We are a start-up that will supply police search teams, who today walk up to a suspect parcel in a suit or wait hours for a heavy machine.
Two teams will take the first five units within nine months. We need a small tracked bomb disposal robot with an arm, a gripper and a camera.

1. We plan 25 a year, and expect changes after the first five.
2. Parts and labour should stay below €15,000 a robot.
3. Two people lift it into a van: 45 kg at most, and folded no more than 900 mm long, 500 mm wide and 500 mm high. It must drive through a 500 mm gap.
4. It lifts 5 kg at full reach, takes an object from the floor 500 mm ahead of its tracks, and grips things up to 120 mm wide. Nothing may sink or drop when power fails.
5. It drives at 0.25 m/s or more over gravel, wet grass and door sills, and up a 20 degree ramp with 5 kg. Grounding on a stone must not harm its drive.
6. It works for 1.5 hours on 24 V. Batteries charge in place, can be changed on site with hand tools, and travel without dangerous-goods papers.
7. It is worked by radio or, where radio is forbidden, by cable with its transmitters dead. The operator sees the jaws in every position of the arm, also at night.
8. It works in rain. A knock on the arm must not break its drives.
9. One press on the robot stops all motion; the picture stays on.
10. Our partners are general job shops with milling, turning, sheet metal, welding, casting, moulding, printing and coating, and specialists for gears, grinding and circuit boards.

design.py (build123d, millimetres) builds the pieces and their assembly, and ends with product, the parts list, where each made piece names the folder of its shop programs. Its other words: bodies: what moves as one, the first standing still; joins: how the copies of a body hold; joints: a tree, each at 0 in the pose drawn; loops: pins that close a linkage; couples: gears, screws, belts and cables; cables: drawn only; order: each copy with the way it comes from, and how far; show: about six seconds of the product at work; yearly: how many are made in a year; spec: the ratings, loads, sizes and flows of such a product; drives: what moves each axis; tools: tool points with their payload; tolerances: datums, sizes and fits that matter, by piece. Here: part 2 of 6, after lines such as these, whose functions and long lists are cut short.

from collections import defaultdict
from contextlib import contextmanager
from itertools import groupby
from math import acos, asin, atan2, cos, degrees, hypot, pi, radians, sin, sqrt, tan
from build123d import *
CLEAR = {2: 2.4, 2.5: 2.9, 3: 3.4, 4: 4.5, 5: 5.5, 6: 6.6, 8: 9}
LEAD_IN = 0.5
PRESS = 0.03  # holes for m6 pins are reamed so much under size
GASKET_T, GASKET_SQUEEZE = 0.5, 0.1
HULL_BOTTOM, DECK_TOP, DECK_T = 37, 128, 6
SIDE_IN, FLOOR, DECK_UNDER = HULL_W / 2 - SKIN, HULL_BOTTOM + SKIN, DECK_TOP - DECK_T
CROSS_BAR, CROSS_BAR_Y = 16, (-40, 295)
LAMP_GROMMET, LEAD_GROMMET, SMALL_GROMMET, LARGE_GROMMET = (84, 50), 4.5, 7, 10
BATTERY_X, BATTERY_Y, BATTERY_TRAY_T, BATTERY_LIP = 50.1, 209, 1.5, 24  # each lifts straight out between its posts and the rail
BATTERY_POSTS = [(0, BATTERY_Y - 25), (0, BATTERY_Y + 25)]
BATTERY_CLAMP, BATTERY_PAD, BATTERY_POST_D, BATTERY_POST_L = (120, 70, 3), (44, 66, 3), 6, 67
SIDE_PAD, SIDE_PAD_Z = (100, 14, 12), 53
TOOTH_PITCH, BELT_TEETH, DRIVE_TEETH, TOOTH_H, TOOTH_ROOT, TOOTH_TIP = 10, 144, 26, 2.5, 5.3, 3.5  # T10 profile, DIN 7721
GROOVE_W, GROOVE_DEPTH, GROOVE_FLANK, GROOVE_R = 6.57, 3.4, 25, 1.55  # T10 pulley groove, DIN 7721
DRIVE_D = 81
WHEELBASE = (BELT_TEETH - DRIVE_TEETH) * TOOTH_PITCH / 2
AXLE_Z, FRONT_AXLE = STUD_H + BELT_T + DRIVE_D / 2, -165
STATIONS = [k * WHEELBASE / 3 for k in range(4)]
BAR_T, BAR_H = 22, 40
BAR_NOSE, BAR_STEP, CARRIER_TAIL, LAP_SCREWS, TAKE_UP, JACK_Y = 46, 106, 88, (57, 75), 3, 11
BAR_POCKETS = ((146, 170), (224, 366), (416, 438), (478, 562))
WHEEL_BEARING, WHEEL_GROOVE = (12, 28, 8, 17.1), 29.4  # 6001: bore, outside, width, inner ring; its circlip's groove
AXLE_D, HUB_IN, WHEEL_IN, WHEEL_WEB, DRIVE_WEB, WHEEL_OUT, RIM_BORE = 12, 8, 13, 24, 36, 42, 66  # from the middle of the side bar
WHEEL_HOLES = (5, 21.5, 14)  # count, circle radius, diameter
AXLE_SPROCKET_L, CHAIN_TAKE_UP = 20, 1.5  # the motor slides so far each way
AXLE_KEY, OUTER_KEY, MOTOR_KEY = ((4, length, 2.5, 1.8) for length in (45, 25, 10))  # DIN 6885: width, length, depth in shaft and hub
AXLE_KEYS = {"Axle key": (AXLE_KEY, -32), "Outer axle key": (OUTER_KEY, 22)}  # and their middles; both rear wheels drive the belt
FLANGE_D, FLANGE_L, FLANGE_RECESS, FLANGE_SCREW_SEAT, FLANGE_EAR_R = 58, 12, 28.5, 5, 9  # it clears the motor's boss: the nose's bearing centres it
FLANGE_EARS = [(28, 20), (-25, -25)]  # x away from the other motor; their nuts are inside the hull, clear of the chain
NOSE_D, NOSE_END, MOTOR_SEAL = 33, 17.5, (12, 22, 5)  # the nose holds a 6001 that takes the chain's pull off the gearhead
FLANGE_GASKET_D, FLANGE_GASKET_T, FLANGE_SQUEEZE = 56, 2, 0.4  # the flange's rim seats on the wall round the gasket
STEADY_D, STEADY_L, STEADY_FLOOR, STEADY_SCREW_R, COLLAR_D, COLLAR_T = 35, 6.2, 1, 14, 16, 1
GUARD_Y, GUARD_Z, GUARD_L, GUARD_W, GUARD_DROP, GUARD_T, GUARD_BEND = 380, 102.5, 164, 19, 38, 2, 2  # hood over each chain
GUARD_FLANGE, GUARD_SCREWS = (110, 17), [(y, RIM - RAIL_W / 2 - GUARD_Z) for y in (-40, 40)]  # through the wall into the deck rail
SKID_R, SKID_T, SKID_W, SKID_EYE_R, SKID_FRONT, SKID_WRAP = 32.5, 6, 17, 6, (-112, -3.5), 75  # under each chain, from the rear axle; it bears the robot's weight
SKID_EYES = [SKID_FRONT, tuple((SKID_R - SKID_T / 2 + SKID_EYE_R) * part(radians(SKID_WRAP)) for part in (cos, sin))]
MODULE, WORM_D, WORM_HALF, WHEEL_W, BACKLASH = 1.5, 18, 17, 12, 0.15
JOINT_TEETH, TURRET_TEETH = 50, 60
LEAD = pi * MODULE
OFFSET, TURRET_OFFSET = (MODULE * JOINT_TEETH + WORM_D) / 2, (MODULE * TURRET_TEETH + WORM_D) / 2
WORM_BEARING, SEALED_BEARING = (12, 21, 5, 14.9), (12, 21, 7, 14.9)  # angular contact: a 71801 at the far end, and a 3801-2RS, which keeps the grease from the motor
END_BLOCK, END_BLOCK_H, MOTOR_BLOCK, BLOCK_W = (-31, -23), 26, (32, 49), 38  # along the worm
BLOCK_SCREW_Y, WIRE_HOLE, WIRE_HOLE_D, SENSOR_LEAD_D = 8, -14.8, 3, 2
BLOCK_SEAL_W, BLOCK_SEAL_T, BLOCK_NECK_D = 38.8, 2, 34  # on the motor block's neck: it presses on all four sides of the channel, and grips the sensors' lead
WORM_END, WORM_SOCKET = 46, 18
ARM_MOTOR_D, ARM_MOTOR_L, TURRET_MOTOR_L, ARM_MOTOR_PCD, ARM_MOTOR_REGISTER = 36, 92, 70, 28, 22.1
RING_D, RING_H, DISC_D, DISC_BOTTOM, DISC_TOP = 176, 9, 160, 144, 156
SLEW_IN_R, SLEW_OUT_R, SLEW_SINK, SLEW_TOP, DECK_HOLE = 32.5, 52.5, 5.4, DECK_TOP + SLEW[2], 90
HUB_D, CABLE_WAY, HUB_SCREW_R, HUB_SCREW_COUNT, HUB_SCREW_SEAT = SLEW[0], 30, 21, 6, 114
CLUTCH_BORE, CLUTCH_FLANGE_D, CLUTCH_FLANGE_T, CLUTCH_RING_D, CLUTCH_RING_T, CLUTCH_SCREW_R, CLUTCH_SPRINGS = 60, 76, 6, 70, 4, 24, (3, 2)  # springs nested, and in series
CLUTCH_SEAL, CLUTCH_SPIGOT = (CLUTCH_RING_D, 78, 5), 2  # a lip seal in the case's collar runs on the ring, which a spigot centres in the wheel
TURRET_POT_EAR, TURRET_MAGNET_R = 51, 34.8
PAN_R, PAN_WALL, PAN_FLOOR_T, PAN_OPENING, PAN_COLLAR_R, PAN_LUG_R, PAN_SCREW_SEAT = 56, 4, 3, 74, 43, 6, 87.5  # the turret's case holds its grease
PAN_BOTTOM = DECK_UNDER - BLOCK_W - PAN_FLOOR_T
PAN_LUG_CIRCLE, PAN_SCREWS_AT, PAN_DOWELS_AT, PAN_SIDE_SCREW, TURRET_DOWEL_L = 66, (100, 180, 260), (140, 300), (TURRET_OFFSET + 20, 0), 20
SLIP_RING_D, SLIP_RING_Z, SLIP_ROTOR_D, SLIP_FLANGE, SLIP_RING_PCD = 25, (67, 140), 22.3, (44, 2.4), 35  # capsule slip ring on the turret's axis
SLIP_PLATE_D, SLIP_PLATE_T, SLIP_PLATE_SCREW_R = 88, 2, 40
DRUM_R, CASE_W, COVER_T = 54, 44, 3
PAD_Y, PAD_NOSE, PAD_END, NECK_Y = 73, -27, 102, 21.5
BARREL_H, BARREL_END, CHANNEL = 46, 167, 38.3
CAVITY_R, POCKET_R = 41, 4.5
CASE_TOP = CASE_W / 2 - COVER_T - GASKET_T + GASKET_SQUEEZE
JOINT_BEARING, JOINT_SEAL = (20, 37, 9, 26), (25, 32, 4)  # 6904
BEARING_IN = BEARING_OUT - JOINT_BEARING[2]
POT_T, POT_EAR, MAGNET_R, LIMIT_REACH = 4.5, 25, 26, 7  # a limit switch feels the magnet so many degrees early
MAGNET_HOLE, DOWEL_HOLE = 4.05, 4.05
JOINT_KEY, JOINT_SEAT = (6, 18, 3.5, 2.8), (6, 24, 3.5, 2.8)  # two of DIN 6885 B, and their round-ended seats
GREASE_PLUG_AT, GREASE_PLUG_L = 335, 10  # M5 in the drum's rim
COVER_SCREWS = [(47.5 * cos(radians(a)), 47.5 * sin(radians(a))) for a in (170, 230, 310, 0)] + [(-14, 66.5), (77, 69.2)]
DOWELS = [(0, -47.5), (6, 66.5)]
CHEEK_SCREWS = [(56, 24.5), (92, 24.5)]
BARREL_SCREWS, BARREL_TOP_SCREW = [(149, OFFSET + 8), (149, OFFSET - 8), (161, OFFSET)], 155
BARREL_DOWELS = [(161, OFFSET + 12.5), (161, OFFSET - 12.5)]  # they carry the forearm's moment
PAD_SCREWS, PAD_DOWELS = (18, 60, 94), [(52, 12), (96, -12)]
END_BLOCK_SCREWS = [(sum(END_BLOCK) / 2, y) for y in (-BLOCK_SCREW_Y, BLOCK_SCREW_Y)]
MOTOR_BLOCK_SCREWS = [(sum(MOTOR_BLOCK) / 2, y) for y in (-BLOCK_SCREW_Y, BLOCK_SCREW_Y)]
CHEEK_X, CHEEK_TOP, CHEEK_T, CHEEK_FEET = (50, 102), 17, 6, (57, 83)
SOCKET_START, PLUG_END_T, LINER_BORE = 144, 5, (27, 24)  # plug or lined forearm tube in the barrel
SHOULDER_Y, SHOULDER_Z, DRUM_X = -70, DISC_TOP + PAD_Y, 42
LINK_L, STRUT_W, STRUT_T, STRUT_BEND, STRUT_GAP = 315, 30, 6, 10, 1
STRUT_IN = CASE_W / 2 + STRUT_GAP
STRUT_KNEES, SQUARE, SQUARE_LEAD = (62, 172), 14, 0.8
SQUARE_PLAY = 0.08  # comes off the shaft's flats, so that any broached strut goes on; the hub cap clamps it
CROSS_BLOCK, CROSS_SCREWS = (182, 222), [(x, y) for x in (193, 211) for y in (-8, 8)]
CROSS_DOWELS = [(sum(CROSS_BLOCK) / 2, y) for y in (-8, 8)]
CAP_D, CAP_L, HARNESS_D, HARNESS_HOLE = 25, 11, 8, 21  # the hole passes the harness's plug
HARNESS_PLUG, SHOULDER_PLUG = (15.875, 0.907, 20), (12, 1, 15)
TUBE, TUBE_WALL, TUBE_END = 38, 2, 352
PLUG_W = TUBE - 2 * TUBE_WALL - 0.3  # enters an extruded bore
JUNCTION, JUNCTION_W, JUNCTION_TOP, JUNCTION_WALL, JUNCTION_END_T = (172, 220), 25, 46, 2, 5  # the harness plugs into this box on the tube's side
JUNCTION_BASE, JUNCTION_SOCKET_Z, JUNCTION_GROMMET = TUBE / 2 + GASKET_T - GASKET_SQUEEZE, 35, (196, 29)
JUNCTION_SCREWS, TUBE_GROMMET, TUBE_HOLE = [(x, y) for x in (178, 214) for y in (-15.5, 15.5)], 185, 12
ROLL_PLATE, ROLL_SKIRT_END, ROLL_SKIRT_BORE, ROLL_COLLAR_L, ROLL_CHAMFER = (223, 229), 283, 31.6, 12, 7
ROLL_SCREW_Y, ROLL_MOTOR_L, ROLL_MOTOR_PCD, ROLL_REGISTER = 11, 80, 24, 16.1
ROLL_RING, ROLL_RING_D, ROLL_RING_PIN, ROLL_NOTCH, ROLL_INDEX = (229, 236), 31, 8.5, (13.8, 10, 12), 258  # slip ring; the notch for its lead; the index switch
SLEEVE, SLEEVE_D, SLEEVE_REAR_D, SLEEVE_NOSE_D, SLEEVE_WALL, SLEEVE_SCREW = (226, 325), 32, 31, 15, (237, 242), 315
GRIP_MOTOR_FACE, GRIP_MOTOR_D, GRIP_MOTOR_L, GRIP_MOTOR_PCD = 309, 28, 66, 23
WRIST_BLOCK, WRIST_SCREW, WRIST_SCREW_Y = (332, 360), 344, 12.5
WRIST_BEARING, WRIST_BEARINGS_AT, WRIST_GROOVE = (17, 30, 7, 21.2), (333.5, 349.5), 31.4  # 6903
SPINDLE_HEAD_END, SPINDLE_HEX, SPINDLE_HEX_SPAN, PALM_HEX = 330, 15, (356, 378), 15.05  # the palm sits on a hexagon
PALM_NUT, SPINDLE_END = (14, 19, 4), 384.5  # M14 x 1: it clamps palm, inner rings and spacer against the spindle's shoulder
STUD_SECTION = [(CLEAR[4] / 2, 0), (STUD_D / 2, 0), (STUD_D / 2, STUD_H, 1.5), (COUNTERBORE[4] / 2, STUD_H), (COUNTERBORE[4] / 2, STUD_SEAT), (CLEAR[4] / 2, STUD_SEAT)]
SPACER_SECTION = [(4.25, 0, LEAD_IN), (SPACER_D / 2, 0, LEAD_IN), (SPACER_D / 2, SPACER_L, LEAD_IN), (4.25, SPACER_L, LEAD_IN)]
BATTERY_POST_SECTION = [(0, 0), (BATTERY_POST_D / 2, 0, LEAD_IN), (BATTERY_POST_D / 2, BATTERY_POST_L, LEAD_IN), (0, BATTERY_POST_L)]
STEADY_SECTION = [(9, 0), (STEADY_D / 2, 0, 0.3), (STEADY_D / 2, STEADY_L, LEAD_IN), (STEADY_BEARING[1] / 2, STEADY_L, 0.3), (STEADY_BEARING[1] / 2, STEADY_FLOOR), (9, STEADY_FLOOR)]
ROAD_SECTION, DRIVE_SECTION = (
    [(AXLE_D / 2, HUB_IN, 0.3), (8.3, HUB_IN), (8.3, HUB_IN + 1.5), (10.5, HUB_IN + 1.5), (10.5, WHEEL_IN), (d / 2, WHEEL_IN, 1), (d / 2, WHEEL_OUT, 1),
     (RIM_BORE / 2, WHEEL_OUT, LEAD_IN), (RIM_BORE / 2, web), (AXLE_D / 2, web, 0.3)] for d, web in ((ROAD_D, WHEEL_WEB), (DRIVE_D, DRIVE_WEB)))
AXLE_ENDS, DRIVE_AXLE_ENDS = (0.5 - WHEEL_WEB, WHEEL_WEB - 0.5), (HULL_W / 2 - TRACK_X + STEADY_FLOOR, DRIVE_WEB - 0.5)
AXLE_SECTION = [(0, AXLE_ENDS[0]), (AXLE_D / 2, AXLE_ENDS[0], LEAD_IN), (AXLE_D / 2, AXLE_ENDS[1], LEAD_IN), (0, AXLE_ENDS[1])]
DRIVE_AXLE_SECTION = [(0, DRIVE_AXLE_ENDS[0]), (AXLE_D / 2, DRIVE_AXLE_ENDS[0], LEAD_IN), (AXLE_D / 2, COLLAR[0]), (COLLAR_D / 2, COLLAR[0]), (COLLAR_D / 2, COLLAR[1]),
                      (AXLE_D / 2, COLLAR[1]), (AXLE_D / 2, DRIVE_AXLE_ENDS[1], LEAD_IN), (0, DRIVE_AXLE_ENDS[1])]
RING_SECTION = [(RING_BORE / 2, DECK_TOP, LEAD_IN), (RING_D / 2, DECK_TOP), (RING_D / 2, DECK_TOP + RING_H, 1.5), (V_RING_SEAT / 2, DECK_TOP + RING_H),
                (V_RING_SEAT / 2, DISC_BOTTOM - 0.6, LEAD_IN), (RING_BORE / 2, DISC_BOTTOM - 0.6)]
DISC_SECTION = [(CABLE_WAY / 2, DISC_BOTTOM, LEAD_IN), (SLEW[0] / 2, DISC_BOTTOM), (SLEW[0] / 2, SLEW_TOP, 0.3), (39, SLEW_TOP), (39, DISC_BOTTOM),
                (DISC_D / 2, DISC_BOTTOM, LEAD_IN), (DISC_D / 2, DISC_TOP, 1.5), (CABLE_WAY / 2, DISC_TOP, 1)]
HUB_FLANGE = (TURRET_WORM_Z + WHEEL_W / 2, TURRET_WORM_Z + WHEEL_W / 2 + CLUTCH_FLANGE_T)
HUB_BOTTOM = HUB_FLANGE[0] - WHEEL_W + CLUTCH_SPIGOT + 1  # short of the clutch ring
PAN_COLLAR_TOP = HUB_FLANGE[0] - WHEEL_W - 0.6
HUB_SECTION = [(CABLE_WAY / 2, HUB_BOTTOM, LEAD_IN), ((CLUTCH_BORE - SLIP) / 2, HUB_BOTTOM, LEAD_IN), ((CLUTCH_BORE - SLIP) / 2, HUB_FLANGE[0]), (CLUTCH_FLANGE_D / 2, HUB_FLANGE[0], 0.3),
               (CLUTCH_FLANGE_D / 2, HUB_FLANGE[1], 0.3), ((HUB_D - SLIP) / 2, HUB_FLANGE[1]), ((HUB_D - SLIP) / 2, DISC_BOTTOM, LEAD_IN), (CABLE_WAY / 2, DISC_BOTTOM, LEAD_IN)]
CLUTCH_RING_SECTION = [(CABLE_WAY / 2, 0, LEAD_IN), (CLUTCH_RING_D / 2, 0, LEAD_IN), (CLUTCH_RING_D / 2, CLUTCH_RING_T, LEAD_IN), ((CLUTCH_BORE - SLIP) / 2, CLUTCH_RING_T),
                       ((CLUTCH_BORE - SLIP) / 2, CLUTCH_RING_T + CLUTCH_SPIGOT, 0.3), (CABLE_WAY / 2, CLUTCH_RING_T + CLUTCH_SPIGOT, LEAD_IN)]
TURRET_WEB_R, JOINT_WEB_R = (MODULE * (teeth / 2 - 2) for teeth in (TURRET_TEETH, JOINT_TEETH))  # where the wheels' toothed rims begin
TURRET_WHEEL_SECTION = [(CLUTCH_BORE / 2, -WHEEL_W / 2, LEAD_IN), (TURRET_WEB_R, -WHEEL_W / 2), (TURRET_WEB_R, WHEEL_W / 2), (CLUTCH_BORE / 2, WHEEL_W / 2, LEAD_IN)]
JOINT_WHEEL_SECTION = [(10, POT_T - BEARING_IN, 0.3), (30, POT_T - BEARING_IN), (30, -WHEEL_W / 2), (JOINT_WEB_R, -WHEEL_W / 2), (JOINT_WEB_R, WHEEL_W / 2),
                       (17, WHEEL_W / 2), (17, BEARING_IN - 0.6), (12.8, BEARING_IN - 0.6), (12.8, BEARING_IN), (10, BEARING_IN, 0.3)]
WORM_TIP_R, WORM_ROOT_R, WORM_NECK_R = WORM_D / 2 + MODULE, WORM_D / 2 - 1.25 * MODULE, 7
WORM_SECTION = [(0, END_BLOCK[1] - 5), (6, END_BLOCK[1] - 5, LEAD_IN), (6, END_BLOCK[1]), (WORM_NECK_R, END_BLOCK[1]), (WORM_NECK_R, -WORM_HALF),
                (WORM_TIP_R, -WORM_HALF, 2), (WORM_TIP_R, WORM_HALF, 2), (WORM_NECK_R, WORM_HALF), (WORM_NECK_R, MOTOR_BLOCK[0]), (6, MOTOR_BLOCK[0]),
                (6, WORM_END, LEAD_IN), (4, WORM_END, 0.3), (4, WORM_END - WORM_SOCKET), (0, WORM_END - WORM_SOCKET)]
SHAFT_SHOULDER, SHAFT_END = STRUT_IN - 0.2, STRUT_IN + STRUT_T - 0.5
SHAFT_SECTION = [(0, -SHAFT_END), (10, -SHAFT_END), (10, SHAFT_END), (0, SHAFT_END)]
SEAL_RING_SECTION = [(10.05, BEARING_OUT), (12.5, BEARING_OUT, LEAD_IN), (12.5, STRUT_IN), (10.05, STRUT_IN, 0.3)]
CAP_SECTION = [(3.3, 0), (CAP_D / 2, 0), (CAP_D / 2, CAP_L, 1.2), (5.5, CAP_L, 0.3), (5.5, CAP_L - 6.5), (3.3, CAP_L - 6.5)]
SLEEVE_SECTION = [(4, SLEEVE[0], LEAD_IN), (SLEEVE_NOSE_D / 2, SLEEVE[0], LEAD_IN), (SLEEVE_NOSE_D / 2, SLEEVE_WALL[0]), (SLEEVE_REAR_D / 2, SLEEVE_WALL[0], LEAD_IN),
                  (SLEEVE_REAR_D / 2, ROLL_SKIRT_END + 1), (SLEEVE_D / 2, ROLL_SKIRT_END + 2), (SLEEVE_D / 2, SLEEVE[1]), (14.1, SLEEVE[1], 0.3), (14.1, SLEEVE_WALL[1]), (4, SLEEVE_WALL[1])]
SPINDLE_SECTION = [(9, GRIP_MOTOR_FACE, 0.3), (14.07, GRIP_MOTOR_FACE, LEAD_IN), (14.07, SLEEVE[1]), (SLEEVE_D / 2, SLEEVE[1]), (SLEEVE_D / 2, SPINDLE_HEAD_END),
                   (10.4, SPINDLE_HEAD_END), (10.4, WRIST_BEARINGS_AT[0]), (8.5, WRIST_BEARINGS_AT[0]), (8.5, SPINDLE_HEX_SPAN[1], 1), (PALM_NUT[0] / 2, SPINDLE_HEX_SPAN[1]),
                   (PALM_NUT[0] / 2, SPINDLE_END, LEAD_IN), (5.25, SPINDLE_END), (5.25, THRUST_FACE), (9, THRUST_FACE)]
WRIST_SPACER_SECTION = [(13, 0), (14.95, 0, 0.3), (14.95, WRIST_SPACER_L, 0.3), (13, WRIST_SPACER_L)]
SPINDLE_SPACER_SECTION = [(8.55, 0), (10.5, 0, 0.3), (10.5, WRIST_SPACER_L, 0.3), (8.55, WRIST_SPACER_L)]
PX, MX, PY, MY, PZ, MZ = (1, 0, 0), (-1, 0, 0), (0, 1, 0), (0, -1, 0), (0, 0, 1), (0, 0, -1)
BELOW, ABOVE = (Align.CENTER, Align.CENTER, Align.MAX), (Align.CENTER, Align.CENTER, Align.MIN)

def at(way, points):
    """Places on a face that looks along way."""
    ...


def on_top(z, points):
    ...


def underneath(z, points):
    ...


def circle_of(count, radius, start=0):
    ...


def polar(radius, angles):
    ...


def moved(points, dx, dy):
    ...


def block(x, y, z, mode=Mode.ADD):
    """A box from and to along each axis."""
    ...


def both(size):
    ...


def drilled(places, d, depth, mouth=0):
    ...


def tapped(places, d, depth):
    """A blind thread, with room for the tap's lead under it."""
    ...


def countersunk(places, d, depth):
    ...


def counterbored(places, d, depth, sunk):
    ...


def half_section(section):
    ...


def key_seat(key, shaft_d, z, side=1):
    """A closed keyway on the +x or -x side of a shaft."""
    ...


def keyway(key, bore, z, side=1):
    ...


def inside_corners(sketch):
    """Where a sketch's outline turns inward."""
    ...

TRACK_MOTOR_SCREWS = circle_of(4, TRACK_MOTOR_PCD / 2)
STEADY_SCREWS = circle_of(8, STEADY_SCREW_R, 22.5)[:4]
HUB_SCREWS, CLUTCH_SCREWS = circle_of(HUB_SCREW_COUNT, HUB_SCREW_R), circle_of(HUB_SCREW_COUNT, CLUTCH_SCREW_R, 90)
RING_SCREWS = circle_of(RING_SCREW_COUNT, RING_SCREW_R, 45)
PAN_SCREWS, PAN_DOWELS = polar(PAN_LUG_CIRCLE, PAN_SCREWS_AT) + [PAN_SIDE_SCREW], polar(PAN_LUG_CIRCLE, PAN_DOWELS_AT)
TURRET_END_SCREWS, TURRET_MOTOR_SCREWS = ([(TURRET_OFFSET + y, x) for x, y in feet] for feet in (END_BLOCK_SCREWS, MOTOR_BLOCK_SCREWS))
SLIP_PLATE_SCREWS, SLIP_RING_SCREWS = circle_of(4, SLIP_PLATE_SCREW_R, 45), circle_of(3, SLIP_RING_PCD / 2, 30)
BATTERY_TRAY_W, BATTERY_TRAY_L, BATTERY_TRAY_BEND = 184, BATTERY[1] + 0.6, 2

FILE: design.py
def make_battery_tray():
    with BuildPart() as tray:
        with BuildSketch(Plane.YZ):
            with Locations((0, BATTERY_LIP)):
                RectangleRounded(BATTERY_TRAY_L + 2 * BATTERY_TRAY_T, 2 * BATTERY_LIP, BATTERY_TRAY_BEND + BATTERY_TRAY_T)
                RectangleRounded(BATTERY_TRAY_L, 2 * (BATTERY_LIP - BATTERY_TRAY_T), BATTERY_TRAY_BEND, mode=Mode.SUBTRACT)
                Rectangle(2 * BATTERY_TRAY_L, 2 * BATTERY_LIP, align=(Align.CENTER, Align.MIN), mode=Mode.SUBTRACT)
        extrude(amount=BATTERY_TRAY_W / 2, both=True)
        drilled(on_top(BATTERY_TRAY_T, moved(BATTERY_POSTS, 0, -BATTERY_Y)), CLEAR[3], BATTERY_TRAY_T)
    return tray.part


def make_battery_post():
    with BuildPart() as post:
        revolve(half_section(BATTERY_POST_SECTION), Axis.Z)
        tapped(underneath(0, [(0, 0)]) + on_top(BATTERY_POST_L, [(0, 0)]), 3, 9)
    return post.part


def make_battery_pad():
    with BuildPart() as pad:
        with BuildSketch():
            RectangleRounded(*BATTERY_PAD[:2], 4)
        extrude(amount=BATTERY_PAD[2])
    return pad.part


def make_side_pad():
    with BuildPart() as pad:
        with BuildSketch():
            RectangleRounded(*SIDE_PAD[:2], 4)
        extrude(amount=SIDE_PAD[2])
    return pad.part


def make_battery_clamp():
    with BuildPart() as clamp:
        with BuildSketch():
            RectangleRounded(*BATTERY_CLAMP[:2], 6)
        extrude(amount=BATTERY_CLAMP[2])
        drilled(on_top(BATTERY_CLAMP[2], moved(BATTERY_POSTS, 0, -BATTERY_Y)), CLEAR[3], BATTERY_CLAMP[2])
    return clamp.part


# ================================================================ tracks: x back from the front axle, z outboard
FLANGE_FACE, NOSE_BEARING = FLANGE_L - FLANGE_GASKET_T + FLANGE_SQUEEZE, NOSE_END - WHEEL_BEARING[2]
MOTOR_SEAL_SEAT = NOSE_BEARING - MOTOR_SEAL[2] - 0.3


def make_motor_flange():
    """From the motor's face; it slides along x on two studs."""
    with BuildPart() as flange:
        with BuildSketch() as outline:
            Circle(FLANGE_D / 2)
            for x, y in FLANGE_EARS:
                SlotCenterPoint((x / 2, y / 2), (x, y), 2 * FLANGE_EAR_R)
            fillet(inside_corners(outline), 6.5)
            with Locations(*FLANGE_EARS):
                SlotCenterToCenter(2 * CHAIN_TAKE_UP, CLEAR[6], mode=Mode.SUBTRACT)
        extrude(amount=FLANGE_L)
        drilled(on_top(FLANGE_L, [(0, 0)]), FLANGE_GASKET_D, FLANGE_L - FLANGE_FACE)
        Cylinder(NOSE_D / 2, NOSE_END, align=ABOVE)
        for d, floor, mouth in ((WHEEL_BEARING[1], NOSE_BEARING, 0.3), (MOTOR_SEAL[1], MOTOR_SEAL_SEAT, 0), (16, 0, 0)):
            drilled(on_top(NOSE_END, [(0, 0)]), d, NOSE_END - floor, mouth)
        drilled(underneath(0, [(0, 0)]), FLANGE_RECESS, 2.3, 0.3)
        counterbored(on_top(FLANGE_FACE, TRACK_MOTOR_SCREWS), 4, FLANGE_FACE, FLANGE_FACE - FLANGE_SCREW_SEAT)
    return flange.part


def make_flange_gasket():
    with BuildPart() as gasket:
        with BuildSketch():
            Circle(FLANGE_GASKET_D / 2 - 0.2)
            Circle(NOSE_D / 2 + 1.5, mode=Mode.SUBTRACT)
        extrude(amount=FLANGE_GASKET_T)
    return gasket.part


def make_axle_steady():
    with BuildPart() as steady:
        revolve(half_section(STEADY_SECTION), Axis.Z)
        drilled(on_top(STEADY_L, STEADY_SCREWS), 3, STEADY_L)
    return steady.part


def make_chain_guard():
    """x outboard from the hull's wall, z up from the hood's underside."""
    outer, (length, high) = GUARD_BEND + GUARD_T, GUARD_FLANGE
    with BuildPart() as guard:
        with BuildSketch(Plane.YZ.offset(outer)):
            with Locations((0, -GUARD_DROP)):
                RectangleRounded(GUARD_L + 2 * GUARD_T, 2 * (GUARD_DROP + GUARD_T), outer)
                RectangleRounded(GUARD_L, 2 * GUARD_DROP, GUARD_BEND, mode=Mode.SUBTRACT)
                Rectangle(2 * GUARD_L, 2 * GUARD_DROP, align=(Align.CENTER, Align.MAX), mode=Mode.SUBTRACT)
        extrude(amount=GUARD_W - outer)
        with BuildSketch(Plane.XZ):
            with Locations((high, high)):
                RectangleRounded(2 * high, 2 * high, outer)
                RectangleRounded(2 * (high - GUARD_T), 2 * (high - GUARD_T), GUARD_BEND, mode=Mode.SUBTRACT)
            Rectangle(outer, high, align=Align.MIN, mode=Mode.INTERSECT)
        extrude(amount=length / 2, both=True)
        drilled(at(PX, [(GUARD_T, y, z) for y, z in GUARD_SCREWS]), CLEAR[3], GUARD_T)
    return guard.part


def make_chain_skid():
    """About the rear axle: x back, y up. It keeps stones and kerbs off the chain's lower run."""
    x, y = SKID_FRONT
    start = degrees(atan2(y, x) + acos(SKID_R / hypot(x, y)))
    with BuildPart() as skid:
        with BuildSketch() as outline:
            with BuildLine():
                bow = CenterArc((0, 0), SKID_R, start, SKID_WRAP - start)
                Line(SKID_FRONT, bow @ 0)
            trace(line_width=SKID_T)
            with Locations(*SKID_EYES):
                Circle(SKID_EYE_R + 0.2)
            fillet(inside_corners(outline), 6.5)
        extrude(amount=SKID_W)
        drilled(on_top(SKID_W, SKID_EYES), CLEAR[5], SKID_W)
    return skid.part


def make_bar_spacer():
    with BuildPart() as spacer:
        revolve(half_section(SPACER_SECTION), Axis.Z)
    return spacer.part


def wheel_bearing_seats(stations):
    """Two 6001 between a lip and a DIN 472 circlip 28 x 1.2."""
    bore, outside, width, _ = WHEEL_BEARING
    drilled(on_top(BAR_T / 2, [(x, 0) for x in stations]), 24, BAR_T)
    drilled(on_top(BAR_T / 2, [(x, 0) for x in stations]), outside, BAR_T / 2 + width, 0.3)
    drilled(on_top(width + 1.3, [(x, 0) for x in stations]), WHEEL_GROOVE, 1.3)


def make_side_bar():
    with BuildPart() as bar:
        with BuildSketch():
            with Locations((BAR_NOSE, 0)):
                Rectangle(WHEELBASE - BAR_NOSE, BAR_H, align=(Align.MIN, Align.CENTER))
            with Locations((WHEELBASE, 0)):
                Circle(BAR_H / 2)
        extrude(amount=BAR_T / 2, both=True)
        block((0, BAR_STEP), both(2 * BAR_H), (0, BAR_T), Mode.SUBTRACT)
        with BuildSketch(Plane.XY.offset(BAR_T / 2)):
            for start, end in BAR_POCKETS:
                with Locations(((start + end) / 2, 0)):
                    RectangleRounded(end - start, BAR_H - 10, 7)
        extrude(amount=5 - BAR_T, mode=Mode.SUBTRACT)
        wheel_bearing_seats(STATIONS[1:])
        drilled(on_top(0, [(x, 0) for x in LAP_SCREWS]), 6, BAR_T / 2)
        drilled(on_top(BAR_T / 2, [(y - FRONT_AXLE, 0) for y in CROSS_BAR_Y]), CLEAR[8], BAR_T)
    return bar.part


def make_idler_carrier():
    with BuildPart() as carrier:
        with BuildSketch():
            Rectangle(CARRIER_TAIL, BAR_H, align=(Align.MIN, Align.CENTER))
            Circle(BAR_H / 2)
        extrude(amount=BAR_T / 2, both=True)
        block((BAR_NOSE - 2 * TAKE_UP, 2 * CARRIER_TAIL), both(2 * BAR_H), (-BAR_T, 0), Mode.SUBTRACT)
        with BuildSketch():
            with Locations(*[(x, 0) for x in LAP_SCREWS]):
                SlotCenterToCenter(2 * TAKE_UP, CLEAR[6])
        extrude(amount=BAR_T, mode=Mode.SUBTRACT)
        wheel_bearing_seats([0])
        tapped(at(PX, [(CARRIER_TAIL, JACK_Y, BAR_T / 4)]), 5, 15)
    return carrier.part


def make_road_wheel():
    with BuildPart() as wheel:
        revolve(half_section(ROAD_SECTION), Axis.Z)
        drilled(on_top(WHEEL_WEB, circle_of(*WHEEL_HOLES[:2], 36)), WHEEL_HOLES[2], WHEEL_WEB - WHEEL_IN)
    return wheel.part


def belt_grooves():
    """One points along +x."""
    floor, spread = DRIVE_D / 2 - GROOVE_DEPTH, tan(radians(GROOVE_FLANK))
    side = lambda r: GROOVE_W / 2 + (r - sqrt(DRIVE_D ** 2 - GROOVE_W ** 2) / 2) * spread
    with BuildSketch() as groove:
        Polygon(*[(r, way * side(r)) for r, way in ((floor, -1), (DRIVE_D / 2 + 1, -1), (DRIVE_D / 2 + 1, 1), (floor, 1))], align=None)
        fillet(groove.vertices().group_by(Axis.X)[0], GROOVE_R)
    with BuildSketch() as grooves:
        with PolarLocations(0, DRIVE_TEETH):
            add(groove.sketch)
    return grooves.sketch


def make_drive_wheel():
    with BuildPart() as wheel:
        revolve(half_section(DRIVE_SECTION), Axis.Z)
        drilled(on_top(DRIVE_WEB, circle_of(*WHEEL_HOLES[:2], 36)), WHEEL_HOLES[2], DRIVE_WEB - WHEEL_IN)
        extrude(belt_grooves(), amount=WHEEL_OUT, mode=Mode.SUBTRACT)
        keyway(AXLE_KEY, AXLE_D, (0, WHEEL_OUT))
    return wheel.part


AXLE_THREAD = 13


def make_wheel_axle():
    with BuildPart() as axle:
        revolve(half_section(AXLE_SECTION), Axis.Z)
        tapped(underneath(AXLE_ENDS[0], [(0, 0)]) + on_top(AXLE_ENDS[1], [(0, 0)]), 6, AXLE_THREAD)
    return axle.part


def make_drive_axle():
    with BuildPart() as axle:
        revolve(half_section(DRIVE_AXLE_SECTION), Axis.Z)
        tapped(on_top(DRIVE_AXLE_ENDS[1], [(0, 0)]), 5, AXLE_THREAD)
        for key, middle in AXLE_KEYS.values():
            key_seat(key, AXLE_D, middle)
    return axle.part


def make_stud():
    with BuildPart() as stud:
        revolve(half_section(STUD_SECTION), Axis.Z)
    return stud.part


# ================================================================ turret
def make_dust_ring():
    with BuildPart() as ring:
        revolve(half_section(RING_SECTION), Axis.Z)
        countersunk(on_top(DECK_TOP + RING_H, RING_SCREWS), 3, RING_H)
        drilled(underneath(DECK_TOP, PAN_DOWELS), DOWEL_HOLE, 9, 0.3)
    return ring.part


CASE_FEET = [(side * DRUM_X, SHOULDER_Y + x) for side in (-1, 1) for x in PAD_SCREWS]
CHEEK_FOOTINGS = [(side * DRUM_X + k * (CASE_W + CHEEK_T) / 2, SHOULDER_Y + x) for side in (-1, 1) for k in (-1, 1) for x in CHEEK_FEET]
CASE_DOWELS = [(side * DRUM_X - z, SHOULDER_Y + x) for side in (-1, 1) for x, z in PAD_DOWELS]
CASE_FOOT_SEAT, CHEEK_FOOT_SEAT = DISC_TOP - 5, DISC_TOP - 7


def make_turntable():
    with BuildPart() as disc:
        revolve(half_section(DISC_SECTION), Axis.Z)
        drilled(on_top(DISC_TOP, circle_of(8, SLEW_IN_R)), 4, DISC_TOP - SLEW_TOP)
        drilled(on_top(DISC_TOP, HUB_SCREWS), 5, DISC_TOP - SLEW_TOP)
        counterbored(underneath(SLEW_TOP, CASE_FEET), 5, DISC_TOP - SLEW_TOP, CASE_FOOT_SEAT - SLEW_TOP)
        counterbored(underneath(SLEW_TOP, CHEEK_FOOTINGS), 4, DISC_TOP - SLEW_TOP, CHEEK_FOOT_SEAT - SLEW_TOP)
        drilled(on_top(DISC_TOP, CASE_DOWELS), DOWEL_HOLE, 7, 0.3)
    return disc.part


def make_turret_hub():
    with BuildPart() as hub:
        revolve(half_section(HUB_SECTION), Axis.Z)
        counterbored(underneath(HUB_BOTTOM, HUB_SCREWS), 5, DISC_BOTTOM - HUB_BOTTOM, HUB_SCREW_SEAT - HUB_BOTTOM)
        tapped(underneath(HUB_BOTTOM, CLUTCH_SCREWS), 5, 11.5)
        drilled(on_top(HUB_FLANGE[1], [(0, TURRET_MAGNET_R)]), MAGNET_HOLE, 2)
    return hub.part


def make_clutch_ring():
    with BuildPart() as ring:
        revolve(half_section(CLUTCH_RING_SECTION), Axis.Z)
        drilled(on_top(CLUTCH_RING_T + CLUTCH_SPIGOT, CLUTCH_SCREWS), CLEAR[5], CLUTCH_RING_T + CLUTCH_SPIGOT)
    return ring.part


def make_turret_case():
    """A pan under the deck that carries the worm's two blocks; a collar under the wheel holds the seal that keeps the grease from the opening."""
    floor, start = PAN_BOTTOM + PAN_FLOOR_T, END_BLOCK[0] - PAN_WALL
    with BuildPart() as case:
        with BuildSketch(Plane.XY.offset(PAN_BOTTOM)) as outline:
            Circle(PAN_R + PAN_WALL)
            with Locations((TURRET_OFFSET, start)):
                RectangleRounded(2 * (PAN_SIDE_SCREW[0] - TURRET_OFFSET + PAN_LUG_R), MOTOR_BLOCK[1] - start, PAN_WALL, align=(Align.CENTER, Align.MIN))
            for x, y in polar(PAN_LUG_CIRCLE, PAN_SCREWS_AT + PAN_DOWELS_AT):
                SlotCenterPoint((x / 2, y / 2), (x, y), 2 * PAN_LUG_R)
            fillet(inside_corners(outline), POCKET_R)
        extrude(amount=DECK_UNDER - PAN_BOTTOM)
        with BuildSketch(Plane((0, 0, floor), x_dir=PY, z_dir=MZ)):
            Circle(PAN_R)
            add(worm_trough(TURRET_OFFSET, PAN_WALL + MOTOR_BLOCK[1]))
        extrude(amount=-BLOCK_W, mode=Mode.SUBTRACT)
        with Locations((0, 0, floor)):
            Cylinder(PAN_COLLAR_R, PAN_COLLAR_TOP - floor, align=ABOVE)
        drilled(on_top(PAN_COLLAR_TOP, [(0, 0)]), *CLUTCH_SEAL[1:], 0.3)
        drilled(underneath(PAN_BOTTOM, [(0, 0)]), PAN_OPENING, BLOCK_W)
        counterbored(underneath(PAN_BOTTOM, PAN_SCREWS), 4, DECK_UNDER - PAN_BOTTOM, PAN_SCREW_SEAT - PAN_BOTTOM)
        drilled(on_top(DECK_UNDER, PAN_DOWELS), DOWEL_HOLE, 9, 0.3)
        countersunk(underneath(PAN_BOTTOM, TURRET_END_SCREWS), 3, PAN_FLOOR_T)
        countersunk(underneath(PAN_BOTTOM, TURRET_MOTOR_SCREWS), 4, PAN_FLOOR_T)
        tapped(underneath(PAN_BOTTOM, SLIP_PLATE_SCREWS), 3, 6)
    return case.part


def make_slip_ring_plate():
    with BuildPart() as plate:
        with BuildSketch():
            Circle(SLIP_PLATE_D / 2)
            Circle(SLIP_RING_D / 2 + 0.3, mode=Mode.SUBTRACT)
        extrude(amount=SLIP_PLATE_T)
        drilled(on_top(SLIP_PLATE_T, SLIP_PLATE_SCREWS), CLEAR[3], SLIP_PLATE_T)
        drilled(on_top(SLIP_PLATE_T, SLIP_RING_SCREWS), 3, SLIP_PLATE_T)
    return plate.part

# ================================================================ worm drives
def throated_rim(teeth):
    """Teeth that wrap round the worm and touch it along a line: each plane across the wheel meshes with the worm's section there. A tooth points along +x."""
    pitch, slope = MODULE * teeth / 2, tan(radians(20))

    def flank(radius, z, side):
        """The angle at which a flank crosses this radius."""
        height = radius - pitch
        for _ in range(12):
            depth = WORM_D / 2 - height
            r = hypot(depth, z)
            along = LEAD / (2 * pi) * atan2(z, depth) + side * (WORM_GAP / 2 - BACKLASH + (r - WORM_D / 2) * slope)
            contact = -height / (LEAD / (2 * pi) * z / r ** 2 - side * slope * depth / r)
            height = (height + sqrt(radius ** 2 - contact ** 2) - pitch) / 2
        return atan2(contact, pitch + height) - (contact - along) / pitch

    sections = []
    for z in (WHEEL_W * (k / 6 - 0.5) for k in range(7)):
        throat = lambda r: pitch + WORM_D / 2 - sqrt(r ** 2 - z ** 2)
        root, tip = throat(WORM_D / 2 + 1.25 * MODULE), min(throat(WORM_D / 2 - MODULE), pitch + 1.25 * MODULE)
        low = root + 0.4 * MODULE  # just above the bottom of the worm's reach
        angles = {(r, side): flank(max(r, low), z, side) for r in (root, (root + tip) / 2, tip) for side in (-1, 1)}
        angles.update({(root, side): angles[root, side] + side * 0.1 * MODULE / pitch for side in (-1, 1)})
        point = lambda r, k, side: Vector(r, 0, z).rotate(Axis.Z, degrees(2 * pi * k / teeth + angles[r, side]))
        edges = []
        for k in range(teeth):
            edges += [Edge.make_three_point_arc(*(point(r, k, -1) for r in (root, (root + tip) / 2, tip))), Edge.make_line(point(tip, k, -1), point(tip, k, 1)),
                      Edge.make_three_point_arc(*(point(r, k, 1) for r in (tip, (root + tip) / 2, root))), Edge.make_line(point(root, k, 1), point(root, k + 1, -1))]
        sections.append(Wire(edges))
    return Solid.make_loft(sections)


def worm_wheel(teeth, section, web):
    add(throated_rim(teeth))
    Cylinder(web - 1, 2 * WHEEL_W, mode=Mode.SUBTRACT)
    revolve(half_section(section), Axis.Z)


def make_joint_wheel():
    with BuildPart() as wheel:
        worm_wheel(JOINT_TEETH, JOINT_WHEEL_SECTION, JOINT_WEB_R)
        for side in (-1, 1):
            keyway(JOINT_KEY, JOINT_BEARING[0], both(CASE_W), side)
        drilled(underneath(POT_T - BEARING_IN, [(MAGNET_R, 0)]), MAGNET_HOLE, 2)
    return wheel.part


def make_turret_wheel():
    with BuildPart() as wheel:
        worm_wheel(TURRET_TEETH, TURRET_WHEEL_SECTION, TURRET_WEB_R)
    return wheel.part


WORM_GAP = LEAD / 2 + BACKLASH  # width of the thread's groove at the pitch line
WORM_SLOT = (3, 11.5)  # open keyway for the motor's key


def make_worm():
    """Single start, right-handed; a groove's middle passes through +x at z = 0."""
    width = lambda r: WORM_GAP / 2 + (r - WORM_D / 2) * tan(radians(20))
    top = WORM_TIP_R + 0.3
    with BuildPart() as turn:
        with BuildLine():
            path = Helix(LEAD, LEAD, WORM_D / 2)
        sweep(half_section([(WORM_ROOT_R, -width(WORM_ROOT_R)), (top, -width(top)), (top, width(top)), (WORM_ROOT_R, width(WORM_ROOT_R))]), path, is_frenet=True)
    with BuildPart() as worm:
        revolve(half_section(WORM_SECTION), Axis.Z.reverse())
        for k in range(-5, 4):
            with Locations((0, 0, k * LEAD)):
                add(turn.part, mode=Mode.SUBTRACT)
        with BuildSketch(Plane((3, 0, WORM_END), x_dir=PZ, z_dir=PX)):
            SlotOverall(2 * WORM_SLOT[1], WORM_SLOT[0])
        extrude(amount=4, mode=Mode.SUBTRACT)
    return worm.part


def bearing_block(span, feet, d):
    """Seat and feet of a block; x along the worm, from the wheel's middle."""
    drilled(at(PX, [(span[1], 0, 0)]), 16, span[1] - span[0])
    drilled(at(PX, [(span[1], 0, 0)]), WORM_BEARING[1], WORM_BEARING[2], 0.3)
    tapped(underneath(-BLOCK_W / 2, feet), d, 8)


def make_end_block():
    with BuildPart() as end:
        block(END_BLOCK, both(END_BLOCK_H), both(BLOCK_W))
        fillet(end.edges().filter_by(Axis.Z).group_by(Axis.X)[0], POCKET_R + 0.5)
        chamfer(end.edges().filter_by(Axis.Z).group_by(Axis.X)[-1], 1.5)
        bearing_block(END_BLOCK, END_BLOCK_SCREWS, 3)
    return end.part


ARM_MOTOR_SCREWS = circle_of(4, ARM_MOTOR_PCD / 2)


def make_motor_block():
    length = MOTOR_BLOCK[1] - MOTOR_BLOCK[0]
    with BuildPart() as mount:
        block((MOTOR_BLOCK[0], MOTOR_BLOCK[1] - BLOCK_SEAL_T), both(BLOCK_W), both(BLOCK_W))
        with BuildSketch(Plane.YZ.offset(MOTOR_BLOCK[1])):
            Circle(BLOCK_NECK_D / 2)
        extrude(amount=-BLOCK_SEAL_T)
        drilled(at(PX, [(MOTOR_BLOCK[1], 0, 0)]), 17, length)
        drilled(at(PX, [(MOTOR_BLOCK[1], 0, 0)]), ARM_MOTOR_REGISTER, 2.3, 0.3)
        drilled(at(MX, [(MOTOR_BLOCK[0], 0, 0)]), SEALED_BEARING[1], SEALED_BEARING[2], 0.3)
        drilled(at(MX, [(MOTOR_BLOCK[0], y, z) for y, z in ARM_MOTOR_SCREWS]), CLEAR[3], length)
        drilled(at(MX, [(MOTOR_BLOCK[0], WIRE_HOLE, WIRE_HOLE)]), WIRE_HOLE_D, length)
        tapped(underneath(-BLOCK_W / 2, MOTOR_BLOCK_SCREWS) + on_top(BLOCK_W / 2, MOTOR_BLOCK_SCREWS), 4, 8)
    return mount.part


def make_block_seal():
    with BuildPart() as seal:
        with BuildSketch():
            Rectangle(BLOCK_SEAL_W, BLOCK_SEAL_W)
            Circle(BLOCK_NECK_D / 2, mode=Mode.SUBTRACT)
        extrude(amount=BLOCK_SEAL_T)
        drilled(on_top(BLOCK_SEAL_T, [(-WIRE_HOLE, -WIRE_HOLE)]), SENSOR_LEAD_D, BLOCK_SEAL_T)
    return seal.part


def case_outline():
    lean = atan2(PAD_Y, PAD_NOSE) + acos(DRUM_R / hypot(PAD_NOSE, PAD_Y))
    low, high = OFFSET - BARREL_H / 2, OFFSET + BARREL_H / 2
    with BuildSketch() as outline:
        Circle(DRUM_R)
        Polygon((0, NECK_Y), (PAD_END, NECK_Y), (PAD_END + 8, low), (BARREL_END, low), (BARREL_END, high), (PAD_END + 8, high), (PAD_END, PAD_Y), (PAD_NOSE, PAD_Y),
                (DRUM_R * cos(lean), DRUM_R * sin(lean)), align=None)
        fillet(outline.vertices().sort_by_distance((DRUM_R, NECK_Y))[0], 6.5)
        fillet([outline.vertices().sort_by_distance(p)[0] for p in ((PAD_NOSE, PAD_Y), (PAD_END + 8, low), (PAD_END + 8, high))], 10)
    return outline.sketch


def worm_trough(offset=OFFSET, end=BARREL_END):
    """Room for the two blocks, the worm and the motor, which runs out beyond the end."""
    start = MOTOR_BLOCK[0] - 2 * POCKET_R - 1
    with BuildSketch() as trough:
        with Locations((END_BLOCK[0], offset)):
            RectangleRounded(MOTOR_BLOCK[1] - END_BLOCK[0], END_BLOCK_H + 0.1, POCKET_R, align=(Align.MIN, Align.CENTER))
        with Locations((start, offset)):
            RectangleRounded(end + POCKET_R - start, CHANNEL, POCKET_R, align=(Align.MIN, Align.CENTER))
    return trough.sketch


GREASE_WAY = (*circle_of(1, 1, GREASE_PLUG_AT)[0], 0)
GREASE_PLUG = at(GREASE_WAY, [Vector(GREASE_WAY) * DRUM_R])


def make_gear_case():
    side = -CASE_W / 2
    with BuildPart() as case:
        extrude(Plane.XY.offset(side) * case_outline(), amount=CASE_TOP - side)
        extrude(Plane.XY.offset(-BLOCK_W / 2) * worm_trough(), amount=CASE_W, mode=Mode.SUBTRACT)
        drilled(on_top(CASE_TOP, [(0, 0)]), 2 * CAVITY_R, CASE_TOP + BEARING_IN)
        drilled(on_top(-BEARING_IN, [(0, 0)]), JOINT_BEARING[1], JOINT_BEARING[2], LEAD_IN)
        drilled(underneath(side, [(0, 0)]), JOINT_SEAL[1], CASE_W, 0.3)
        tapped(on_top(-BEARING_IN, circle_of(2, POT_EAR, 90)), 2.5, 6)
        tapped(on_top(CASE_TOP, COVER_SCREWS + CHEEK_SCREWS), 3, 8)
        tapped(underneath(side, CHEEK_SCREWS), 3, 11)
        drilled(on_top(CASE_TOP, DOWELS), 4 - PRESS, 9)
        countersunk(underneath(side, moved(END_BLOCK_SCREWS, 0, OFFSET)), 3, COVER_T)
        countersunk(underneath(side, moved(MOTOR_BLOCK_SCREWS, 0, OFFSET)), 4, COVER_T)
        drilled(underneath(side, BARREL_SCREWS), CLEAR[4], COVER_T)
        drilled(underneath(side, BARREL_DOWELS), 4 - PRESS, COVER_T)
        drilled(at(PY, [(BARREL_TOP_SCREW, OFFSET + BARREL_H / 2, 0)]), CLEAR[4], BARREL_H / 2)
        drilled(at(PY, [(x, PAD_Y, z) for x, z in PAD_DOWELS]), 4 - PRESS, PAD_Y - OFFSET)
        drilled(GREASE_PLUG, 5, DRUM_R - CAVITY_R + 1)
        tapped(at(PY, [(PAD_SCREWS[0], PAD_Y, 0)]), 5, 8.5)
        drilled(at(PY, [(x, PAD_Y, 0) for x in PAD_SCREWS[1:]]), 5, PAD_Y - OFFSET)
    return case.part


def make_case_cover():
    side = CASE_W / 2
    with BuildPart() as cover:
        extrude(Plane.XY.offset(side - COVER_T) * case_outline(), amount=COVER_T)
        with Locations((0, 0, BEARING_IN)):
            Cylinder(JOINT_BEARING[1] / 2 + 5, side - BEARING_IN, align=ABOVE)
        drilled(underneath(BEARING_IN, [(0, 0)]), JOINT_BEARING[1], JOINT_BEARING[2], LEAD_IN)
        drilled(on_top(side, [(0, 0)]), JOINT_SEAL[1], CASE_W, 0.3)
        countersunk(on_top(side, COVER_SCREWS), 3, COVER_T)
        countersunk(on_top(side, moved(MOTOR_BLOCK_SCREWS, 0, OFFSET)), 4, COVER_T)
        drilled(on_top(side, CHEEK_SCREWS), CLEAR[3], COVER_T)
        drilled(on_top(side, BARREL_SCREWS), CLEAR[4], COVER_T)
        drilled(on_top(side, DOWELS + BARREL_DOWELS), DOWEL_HOLE, COVER_T)
    return cover.part


def make_cover_gasket():
    with BuildPart() as gasket:
        extrude(case_outline(), amount=GASKET_T)
        extrude(worm_trough(), amount=GASKET_T, mode=Mode.SUBTRACT)
        drilled(on_top(GASKET_T, [(0, 0)]), 2 * CAVITY_R, GASKET_T)
        drilled(on_top(GASKET_T, COVER_SCREWS + CHEEK_SCREWS), 3.2, GASKET_T)
        drilled(on_top(GASKET_T, DOWELS), 4.2, GASKET_T)
    return gasket.part


SHAFT_THREAD = 13


def make_joint_shaft():
    with BuildPart() as shaft:
        revolve(half_section(SHAFT_SECTION), Axis.Z)
        for end in (-1, 1):
            with BuildSketch(Plane.XY.offset(end * SHAFT_SHOULDER)):
                Rectangle(2 * SQUARE, 2 * SQUARE)
                Rectangle(SQUARE - SQUARE_PLAY, SQUARE - SQUARE_PLAY, mode=Mode.SUBTRACT)
            extrude(amount=end * STRUT_T, mode=Mode.SUBTRACT)
            chamfer((shaft.faces() < Axis((0, 0, 0), (0, 0, end)))[0].outer_wire().edges(), SQUARE_LEAD)
            tapped(at((0, 0, end), [(0, 0, end * SHAFT_END)]), 6, SHAFT_THREAD)
            key_seat(JOINT_SEAT, JOINT_BEARING[0], 0, end)
    return shaft.part


def make_seal_ring():
    with BuildPart() as ring:
        revolve(half_section(SEAL_RING_SECTION), Axis.Z)
    return ring.part


def make_hub_cap():
    with BuildPart() as cap:
        revolve(half_section(CAP_SECTION), Axis.Z)
    return cap.part


def barrel_holes(width, depth):
    """In what fills a gear case's barrel: threads so deep for its screws, and seats for its dowels."""
    for side in (-1, 1):
        face = lambda points: at((0, 0, side), [(x, y - OFFSET, side * width / 2) for x, y in points])
        tapped(face(BARREL_SCREWS), 4, depth)
        drilled(face(BARREL_DOWELS), 4 - PRESS, width / 2)
    drilled(at(PY, [(BARREL_TOP_SCREW, width / 2, 0)]), 4, width / 2)


def make_case_plug():
    with BuildPart() as plug:
        block((SOCKET_START, BARREL_END), both(TUBE), both(TUBE))
        drilled(at(MX, [(SOCKET_START, 0, 0)]), 26, BARREL_END - SOCKET_START - PLUG_END_T)
        drilled(at(PX, [(BARREL_END, 0, 0)]), 12, PLUG_END_T)
        barrel_holes(TUBE, 11)
    return plug.part


def make_cheek():
    with BuildPart() as cheek:
        block(CHEEK_X, (CHEEK_TOP, PAD_Y), both(CHEEK_T))
        fillet(cheek.edges().filter_by(Axis.Z).group_by(Axis.Y)[0], 3)
        drilled(on_top(CHEEK_T / 2, CHEEK_SCREWS), CLEAR[3], CHEEK_T)
        tapped(at(PY, [(x, PAD_Y, 0) for x in CHEEK_FEET]), 4, 10.5)
    return cheek.part


# ================================================================ lower link: x from the shoulder, z across
INNER_STRUT = (DRUM_X - STRUT_IN - STRUT_T / 2, STRUT_IN + STRUT_T / 2, LINK_L + STRUT_W / 2)  # middle at the shoulder, middle at the block, end
OUTER_STRUT = (DRUM_X + STRUT_IN + STRUT_T / 2, STRUT_IN + 1.5 * STRUT_T, CROSS_BLOCK[1])


def strut(start, finish, end, squares):
    """A flat bar with two bends, round at each square hole."""
    with BuildSketch(Plane.XZ) as edge_on:
        with BuildLine():
            FilletPolyline((-STRUT_W / 2, start), (STRUT_KNEES[0], start), (STRUT_KNEES[1], finish), (end, finish), radius=STRUT_BEND + STRUT_T / 2)
        trace(line_width=STRUT_T)
    extrude(edge_on.sketch, amount=STRUT_W / 2, both=True)
    with BuildSketch() as scrap:
        for x, way in squares:
            with Locations((x + way * STRUT_W, 0)):
                Rectangle(2 * STRUT_W, 2 * STRUT_W)
            with Locations((x, 0)):
                Circle(STRUT_W / 2, mode=Mode.SUBTRACT)
                Rectangle(SQUARE, SQUARE)
    extrude(scrap.sketch, amount=2 * DRUM_X, mode=Mode.SUBTRACT)
    drilled(on_top(finish + STRUT_T / 2, CROSS_SCREWS), CLEAR[5], STRUT_T)
    drilled(on_top(finish + STRUT_T / 2, CROSS_DOWELS), DOWEL_HOLE, STRUT_T)


def make_inner_strut():
    with BuildPart() as bar:
        strut(*INNER_STRUT, [(0, -1), (LINK_L, 1)])
    return bar.part


def make_outer_strut():
    with BuildPart() as bar:
        strut(*OUTER_STRUT, [(0, -1)])
    return bar.part


CLAMP_SCREWS = sorted({x for x, _ in CROSS_SCREWS})


def make_cross_block():
    with BuildPart() as cross:
        block(CROSS_BLOCK, both(STRUT_W), both(2 * STRUT_IN))
        tapped(on_top(STRUT_IN, CROSS_SCREWS) + underneath(-STRUT_IN, CROSS_SCREWS), 5, 10)
        drilled(on_top(STRUT_IN, CROSS_DOWELS) + underneath(-STRUT_IN, CROSS_DOWELS), 4 - PRESS, 9)
        drilled(at(PX, [(CROSS_BLOCK[1], 0, 0)]), HARNESS_HOLE, CROSS_BLOCK[1] - CROSS_BLOCK[0], 1)
        drilled(at(MY, [(x, -STRUT_W / 2, 0) for x in CLAMP_SCREWS]), 5, STRUT_W / 2)
    return cross.part


# ================================================================ forearm and gripper: x from the elbow, along the tube's middle
ROLL_PLATE_SCREWS = [(ROLL_SKIRT_END - ROLL_COLLAR_L / 2, y) for y in (-ROLL_SCREW_Y, ROLL_SCREW_Y)]
WRIST_SCREWS = [(WRIST_SCREW, y) for y in (-WRIST_SCREW_Y, WRIST_SCREW_Y)]
ROLL_MOTOR_SCREWS, GRIP_MOTOR_SCREWS = circle_of(4, ROLL_MOTOR_PCD / 2), circle_of(4, GRIP_MOTOR_PCD / 2, 45)


def make_forearm_tube():
    with BuildPart() as tube:
        with BuildSketch(Plane.YZ.offset(SOCKET_START)):
            Rectangle(TUBE, TUBE)
            Rectangle(TUBE - 2 * TUBE_WALL, TUBE - 2 * TUBE_WALL, mode=Mode.SUBTRACT)
        extrude(amount=TUBE_END - SOCKET_START)
        for side in (-1, 1):
            wall = lambda points: at((0, 0, side), [(x, y, side * TUBE / 2) for x, y in points])
            drilled(wall(moved(BARREL_SCREWS, 0, -OFFSET)), CLEAR[4], TUBE_WALL)
            drilled(wall(moved(BARREL_DOWELS, 0, -OFFSET)), 4 - PRESS, TUBE_WALL)
            countersunk(wall(ROLL_PLATE_SCREWS + WRIST_SCREWS), 3, TUBE_WALL)  # flush: the folded forearm lies between the drums
        drilled(at(PY, [(BARREL_TOP_SCREW, TUBE / 2, 0)]), CLEAR[4], TUBE_WALL)
        drilled(on_top(TUBE / 2, [(TUBE_GROMMET, 0)]), TUBE_HOLE, TUBE_WALL)
        drilled(on_top(TUBE / 2, JUNCTION_SCREWS), 3, TUBE_WALL)
    return tube.part


def make_tube_liner():
    """Gives the barrel's screws their thread; the roll motor's tail passes through it."""
    with BuildPart() as liner:
        with BuildSketch(Plane.YZ.offset(SOCKET_START)):
            RectangleRounded(PLUG_W, PLUG_W, 1)
            with Locations(((LINER_BORE[1] - LINER_BORE[0]) / 2, 0)):
                SlotOverall(*LINER_BORE, mode=Mode.SUBTRACT)
        extrude(amount=BARREL_END - SOCKET_START)
        barrel_holes(PLUG_W, PLUG_W / 2)
    return liner.part


def junction_room():
    with BuildSketch() as room:
        with Locations((JUNCTION[0] + JUNCTION_END_T, 0)):
            RectangleRounded(JUNCTION[1] - JUNCTION[0] - JUNCTION_END_T - JUNCTION_WALL, JUNCTION_W - 2 * JUNCTION_WALL, POCKET_R, align=(Align.MIN, Align.CENTER))
    return room.sketch


def make_junction_box():
    """Open toward the tube; the harness's socket is screwed into its rear wall."""
    flange = JUNCTION_BASE + JUNCTION_WALL
    with BuildPart() as box:
        block(JUNCTION, both(TUBE), (JUNCTION_BASE, flange))
        block(JUNCTION, both(JUNCTION_W), (flange, JUNCTION_TOP))
        fillet(box.edges().filter_by(Axis.Z), 2)
        extrude(junction_room(), amount=JUNCTION_TOP - JUNCTION_WALL, mode=Mode.SUBTRACT)
        drilled(on_top(flange, JUNCTION_SCREWS), CLEAR[3], JUNCTION_WALL)
        drilled(at(MX, [(JUNCTION[0], 0, JUNCTION_SOCKET_Z)]), HARNESS_PLUG[0], JUNCTION_END_T + POCKET_R)
        drilled(at(PY, [(JUNCTION_GROMMET[0], JUNCTION_W / 2, JUNCTION_GROMMET[1])]), LARGE_GROMMET, JUNCTION_WALL)
    return box.part


def make_junction_gasket():
    with BuildPart() as gasket:
        block(JUNCTION, both(TUBE), (0, GASKET_T))
        fillet(gasket.edges().filter_by(Axis.Z), 2)
        extrude(junction_room(), amount=GASKET_T, mode=Mode.SUBTRACT)
        drilled(on_top(GASKET_T, JUNCTION_SCREWS), 3.2, GASKET_T)
    return gasket.part


def make_roll_plate():
    """The roll motor's mount: a skirt round the slip ring and the sleeve leads to the collar that the tube's screws hold."""
    thick, collar = ROLL_PLATE[1] - ROLL_PLATE[0], ROLL_SKIRT_END - ROLL_COLLAR_L
    corner, notch_d, notch_l = ROLL_NOTCH
    with BuildPart() as plate:
        block((ROLL_PLATE[0], collar), both(PLUG_W), both(PLUG_W))
        chamfer(plate.edges().filter_by(Axis.X), ROLL_CHAMFER)
        block((collar, ROLL_SKIRT_END), both(PLUG_W), both(PLUG_W))
        drilled(at(PX, [(ROLL_SKIRT_END, 0, 0)]), ROLL_SKIRT_BORE, ROLL_SKIRT_END - ROLL_PLATE[1], 0.3)
        drilled(at(PX, [(ROLL_PLATE[1], 0, 0)]), ROLL_REGISTER, thick)
        countersunk(at(PX, [(ROLL_PLATE[1], y, z) for y, z in ROLL_MOTOR_SCREWS]), 3, thick)
        drilled(at(MX, [(ROLL_PLATE[0], -ROLL_RING_PIN, -ROLL_RING_PIN)]), 3, thick)
        drilled(at(MX, [(ROLL_PLATE[0], corner, corner)]), notch_d, notch_l)
        drilled(on_top(PLUG_W / 2, ROLL_PLATE_SCREWS) + underneath(-PLUG_W / 2, ROLL_PLATE_SCREWS), 3, PLUG_W / 2 - 8)
    return plate.part


ROLL_KEY = (3, 0, 0, 1.4)  # keyway for the motor's key
SLEEVE_WIRE_R = 10.5


def make_motor_sleeve():
    with BuildPart() as sleeve:
        revolve(half_section(SLEEVE_SECTION), Axis.Z)
        keyway(ROLL_KEY, 8, (SLEEVE[0], SLEEVE_WALL[1]))
        drilled(underneath(SLEEVE_WALL[0], [(-SLEEVE_WIRE_R, 0)]), 4, SLEEVE_WALL[1] - SLEEVE_WALL[0])
        drilled(at(PX, [(SLEEVE_REAR_D / 2, 0, ROLL_INDEX)]), MAGNET_HOLE, 4)
        for side in (-1, 1):
            countersunk(at((side, 0, 0), [(side * SLEEVE_D / 2, 0, SLEEVE_SCREW)]), 3, 4)
    return sleeve.part


SPINDLE_SCREW_SEAT = SPINDLE_HEAD_END - 2.7


def make_wrist_spindle():
    with BuildPart() as spindle:
        revolve(half_section(SPINDLE_SECTION), Axis.Z)
        top = WRIST_BEARINGS_AT[0]
        counterbored(on_top(top, GRIP_MOTOR_SCREWS), 2.5, top - GRIP_MOTOR_FACE, top - SPINDLE_SCREW_SEAT)
        for side in (-1, 1):
            drilled(at((side, 0, 0), [(side * SLEEVE_D / 2, 0, SLEEVE_SCREW)]), 3, SLEEVE_D / 2)
        with BuildSketch(Plane.XY.offset(SPINDLE_HEX_SPAN[0])):
            Circle(SLEEVE_D / 2)
            RegularPolygon(SPINDLE_HEX / 2, 6, major_radius=False, mode=Mode.SUBTRACT)
        extrude(amount=SPINDLE_END - SPINDLE_HEX_SPAN[0], mode=Mode.SUBTRACT)
    return spindle.part


def make_wrist_block():
    """Two 6903 and their spacer between a lip and a DIN 472 circlip 30 x 1.2."""
    clip = WRIST_BEARINGS_AT[1] + WRIST_BEARING[2]
    with BuildPart() as wrist:
        block((WRIST_BLOCK[0], TUBE_END), both(PLUG_W), both(PLUG_W))
        block((TUBE_END, WRIST_BLOCK[1]), both(TUBE), both(TUBE))
        drilled(at(PX, [(WRIST_BLOCK[1], 0, 0)]), 26, WRIST_BLOCK[1] - WRIST_BLOCK[0])
        drilled(at(PX, [(WRIST_BLOCK[1], 0, 0)]), WRIST_BEARING[1], WRIST_BLOCK[1] - WRIST_BEARINGS_AT[0], 0.3)
        drilled(at(PX, [(clip + 1.3, 0, 0)]), WRIST_GROOVE, 1.3)
        tapped(on_top(PLUG_W / 2, WRIST_SCREWS) + underneath(-PLUG_W / 2, WRIST_SCREWS), 3, 5)
    return wrist.part


def make_wrist_spacer():
    with BuildPart() as spacer:
        revolve(half_section(WRIST_SPACER_SECTION), Axis.Z)
    return spacer.part


def make_spindle_spacer():
    with BuildPart() as spacer:
        revolve(half_section(SPINDLE_SPACER_SECTION), Axis.Z)
    return spacer.part


SCREW_SLOT = (2, 7.5)  # open keyway for the motor's key
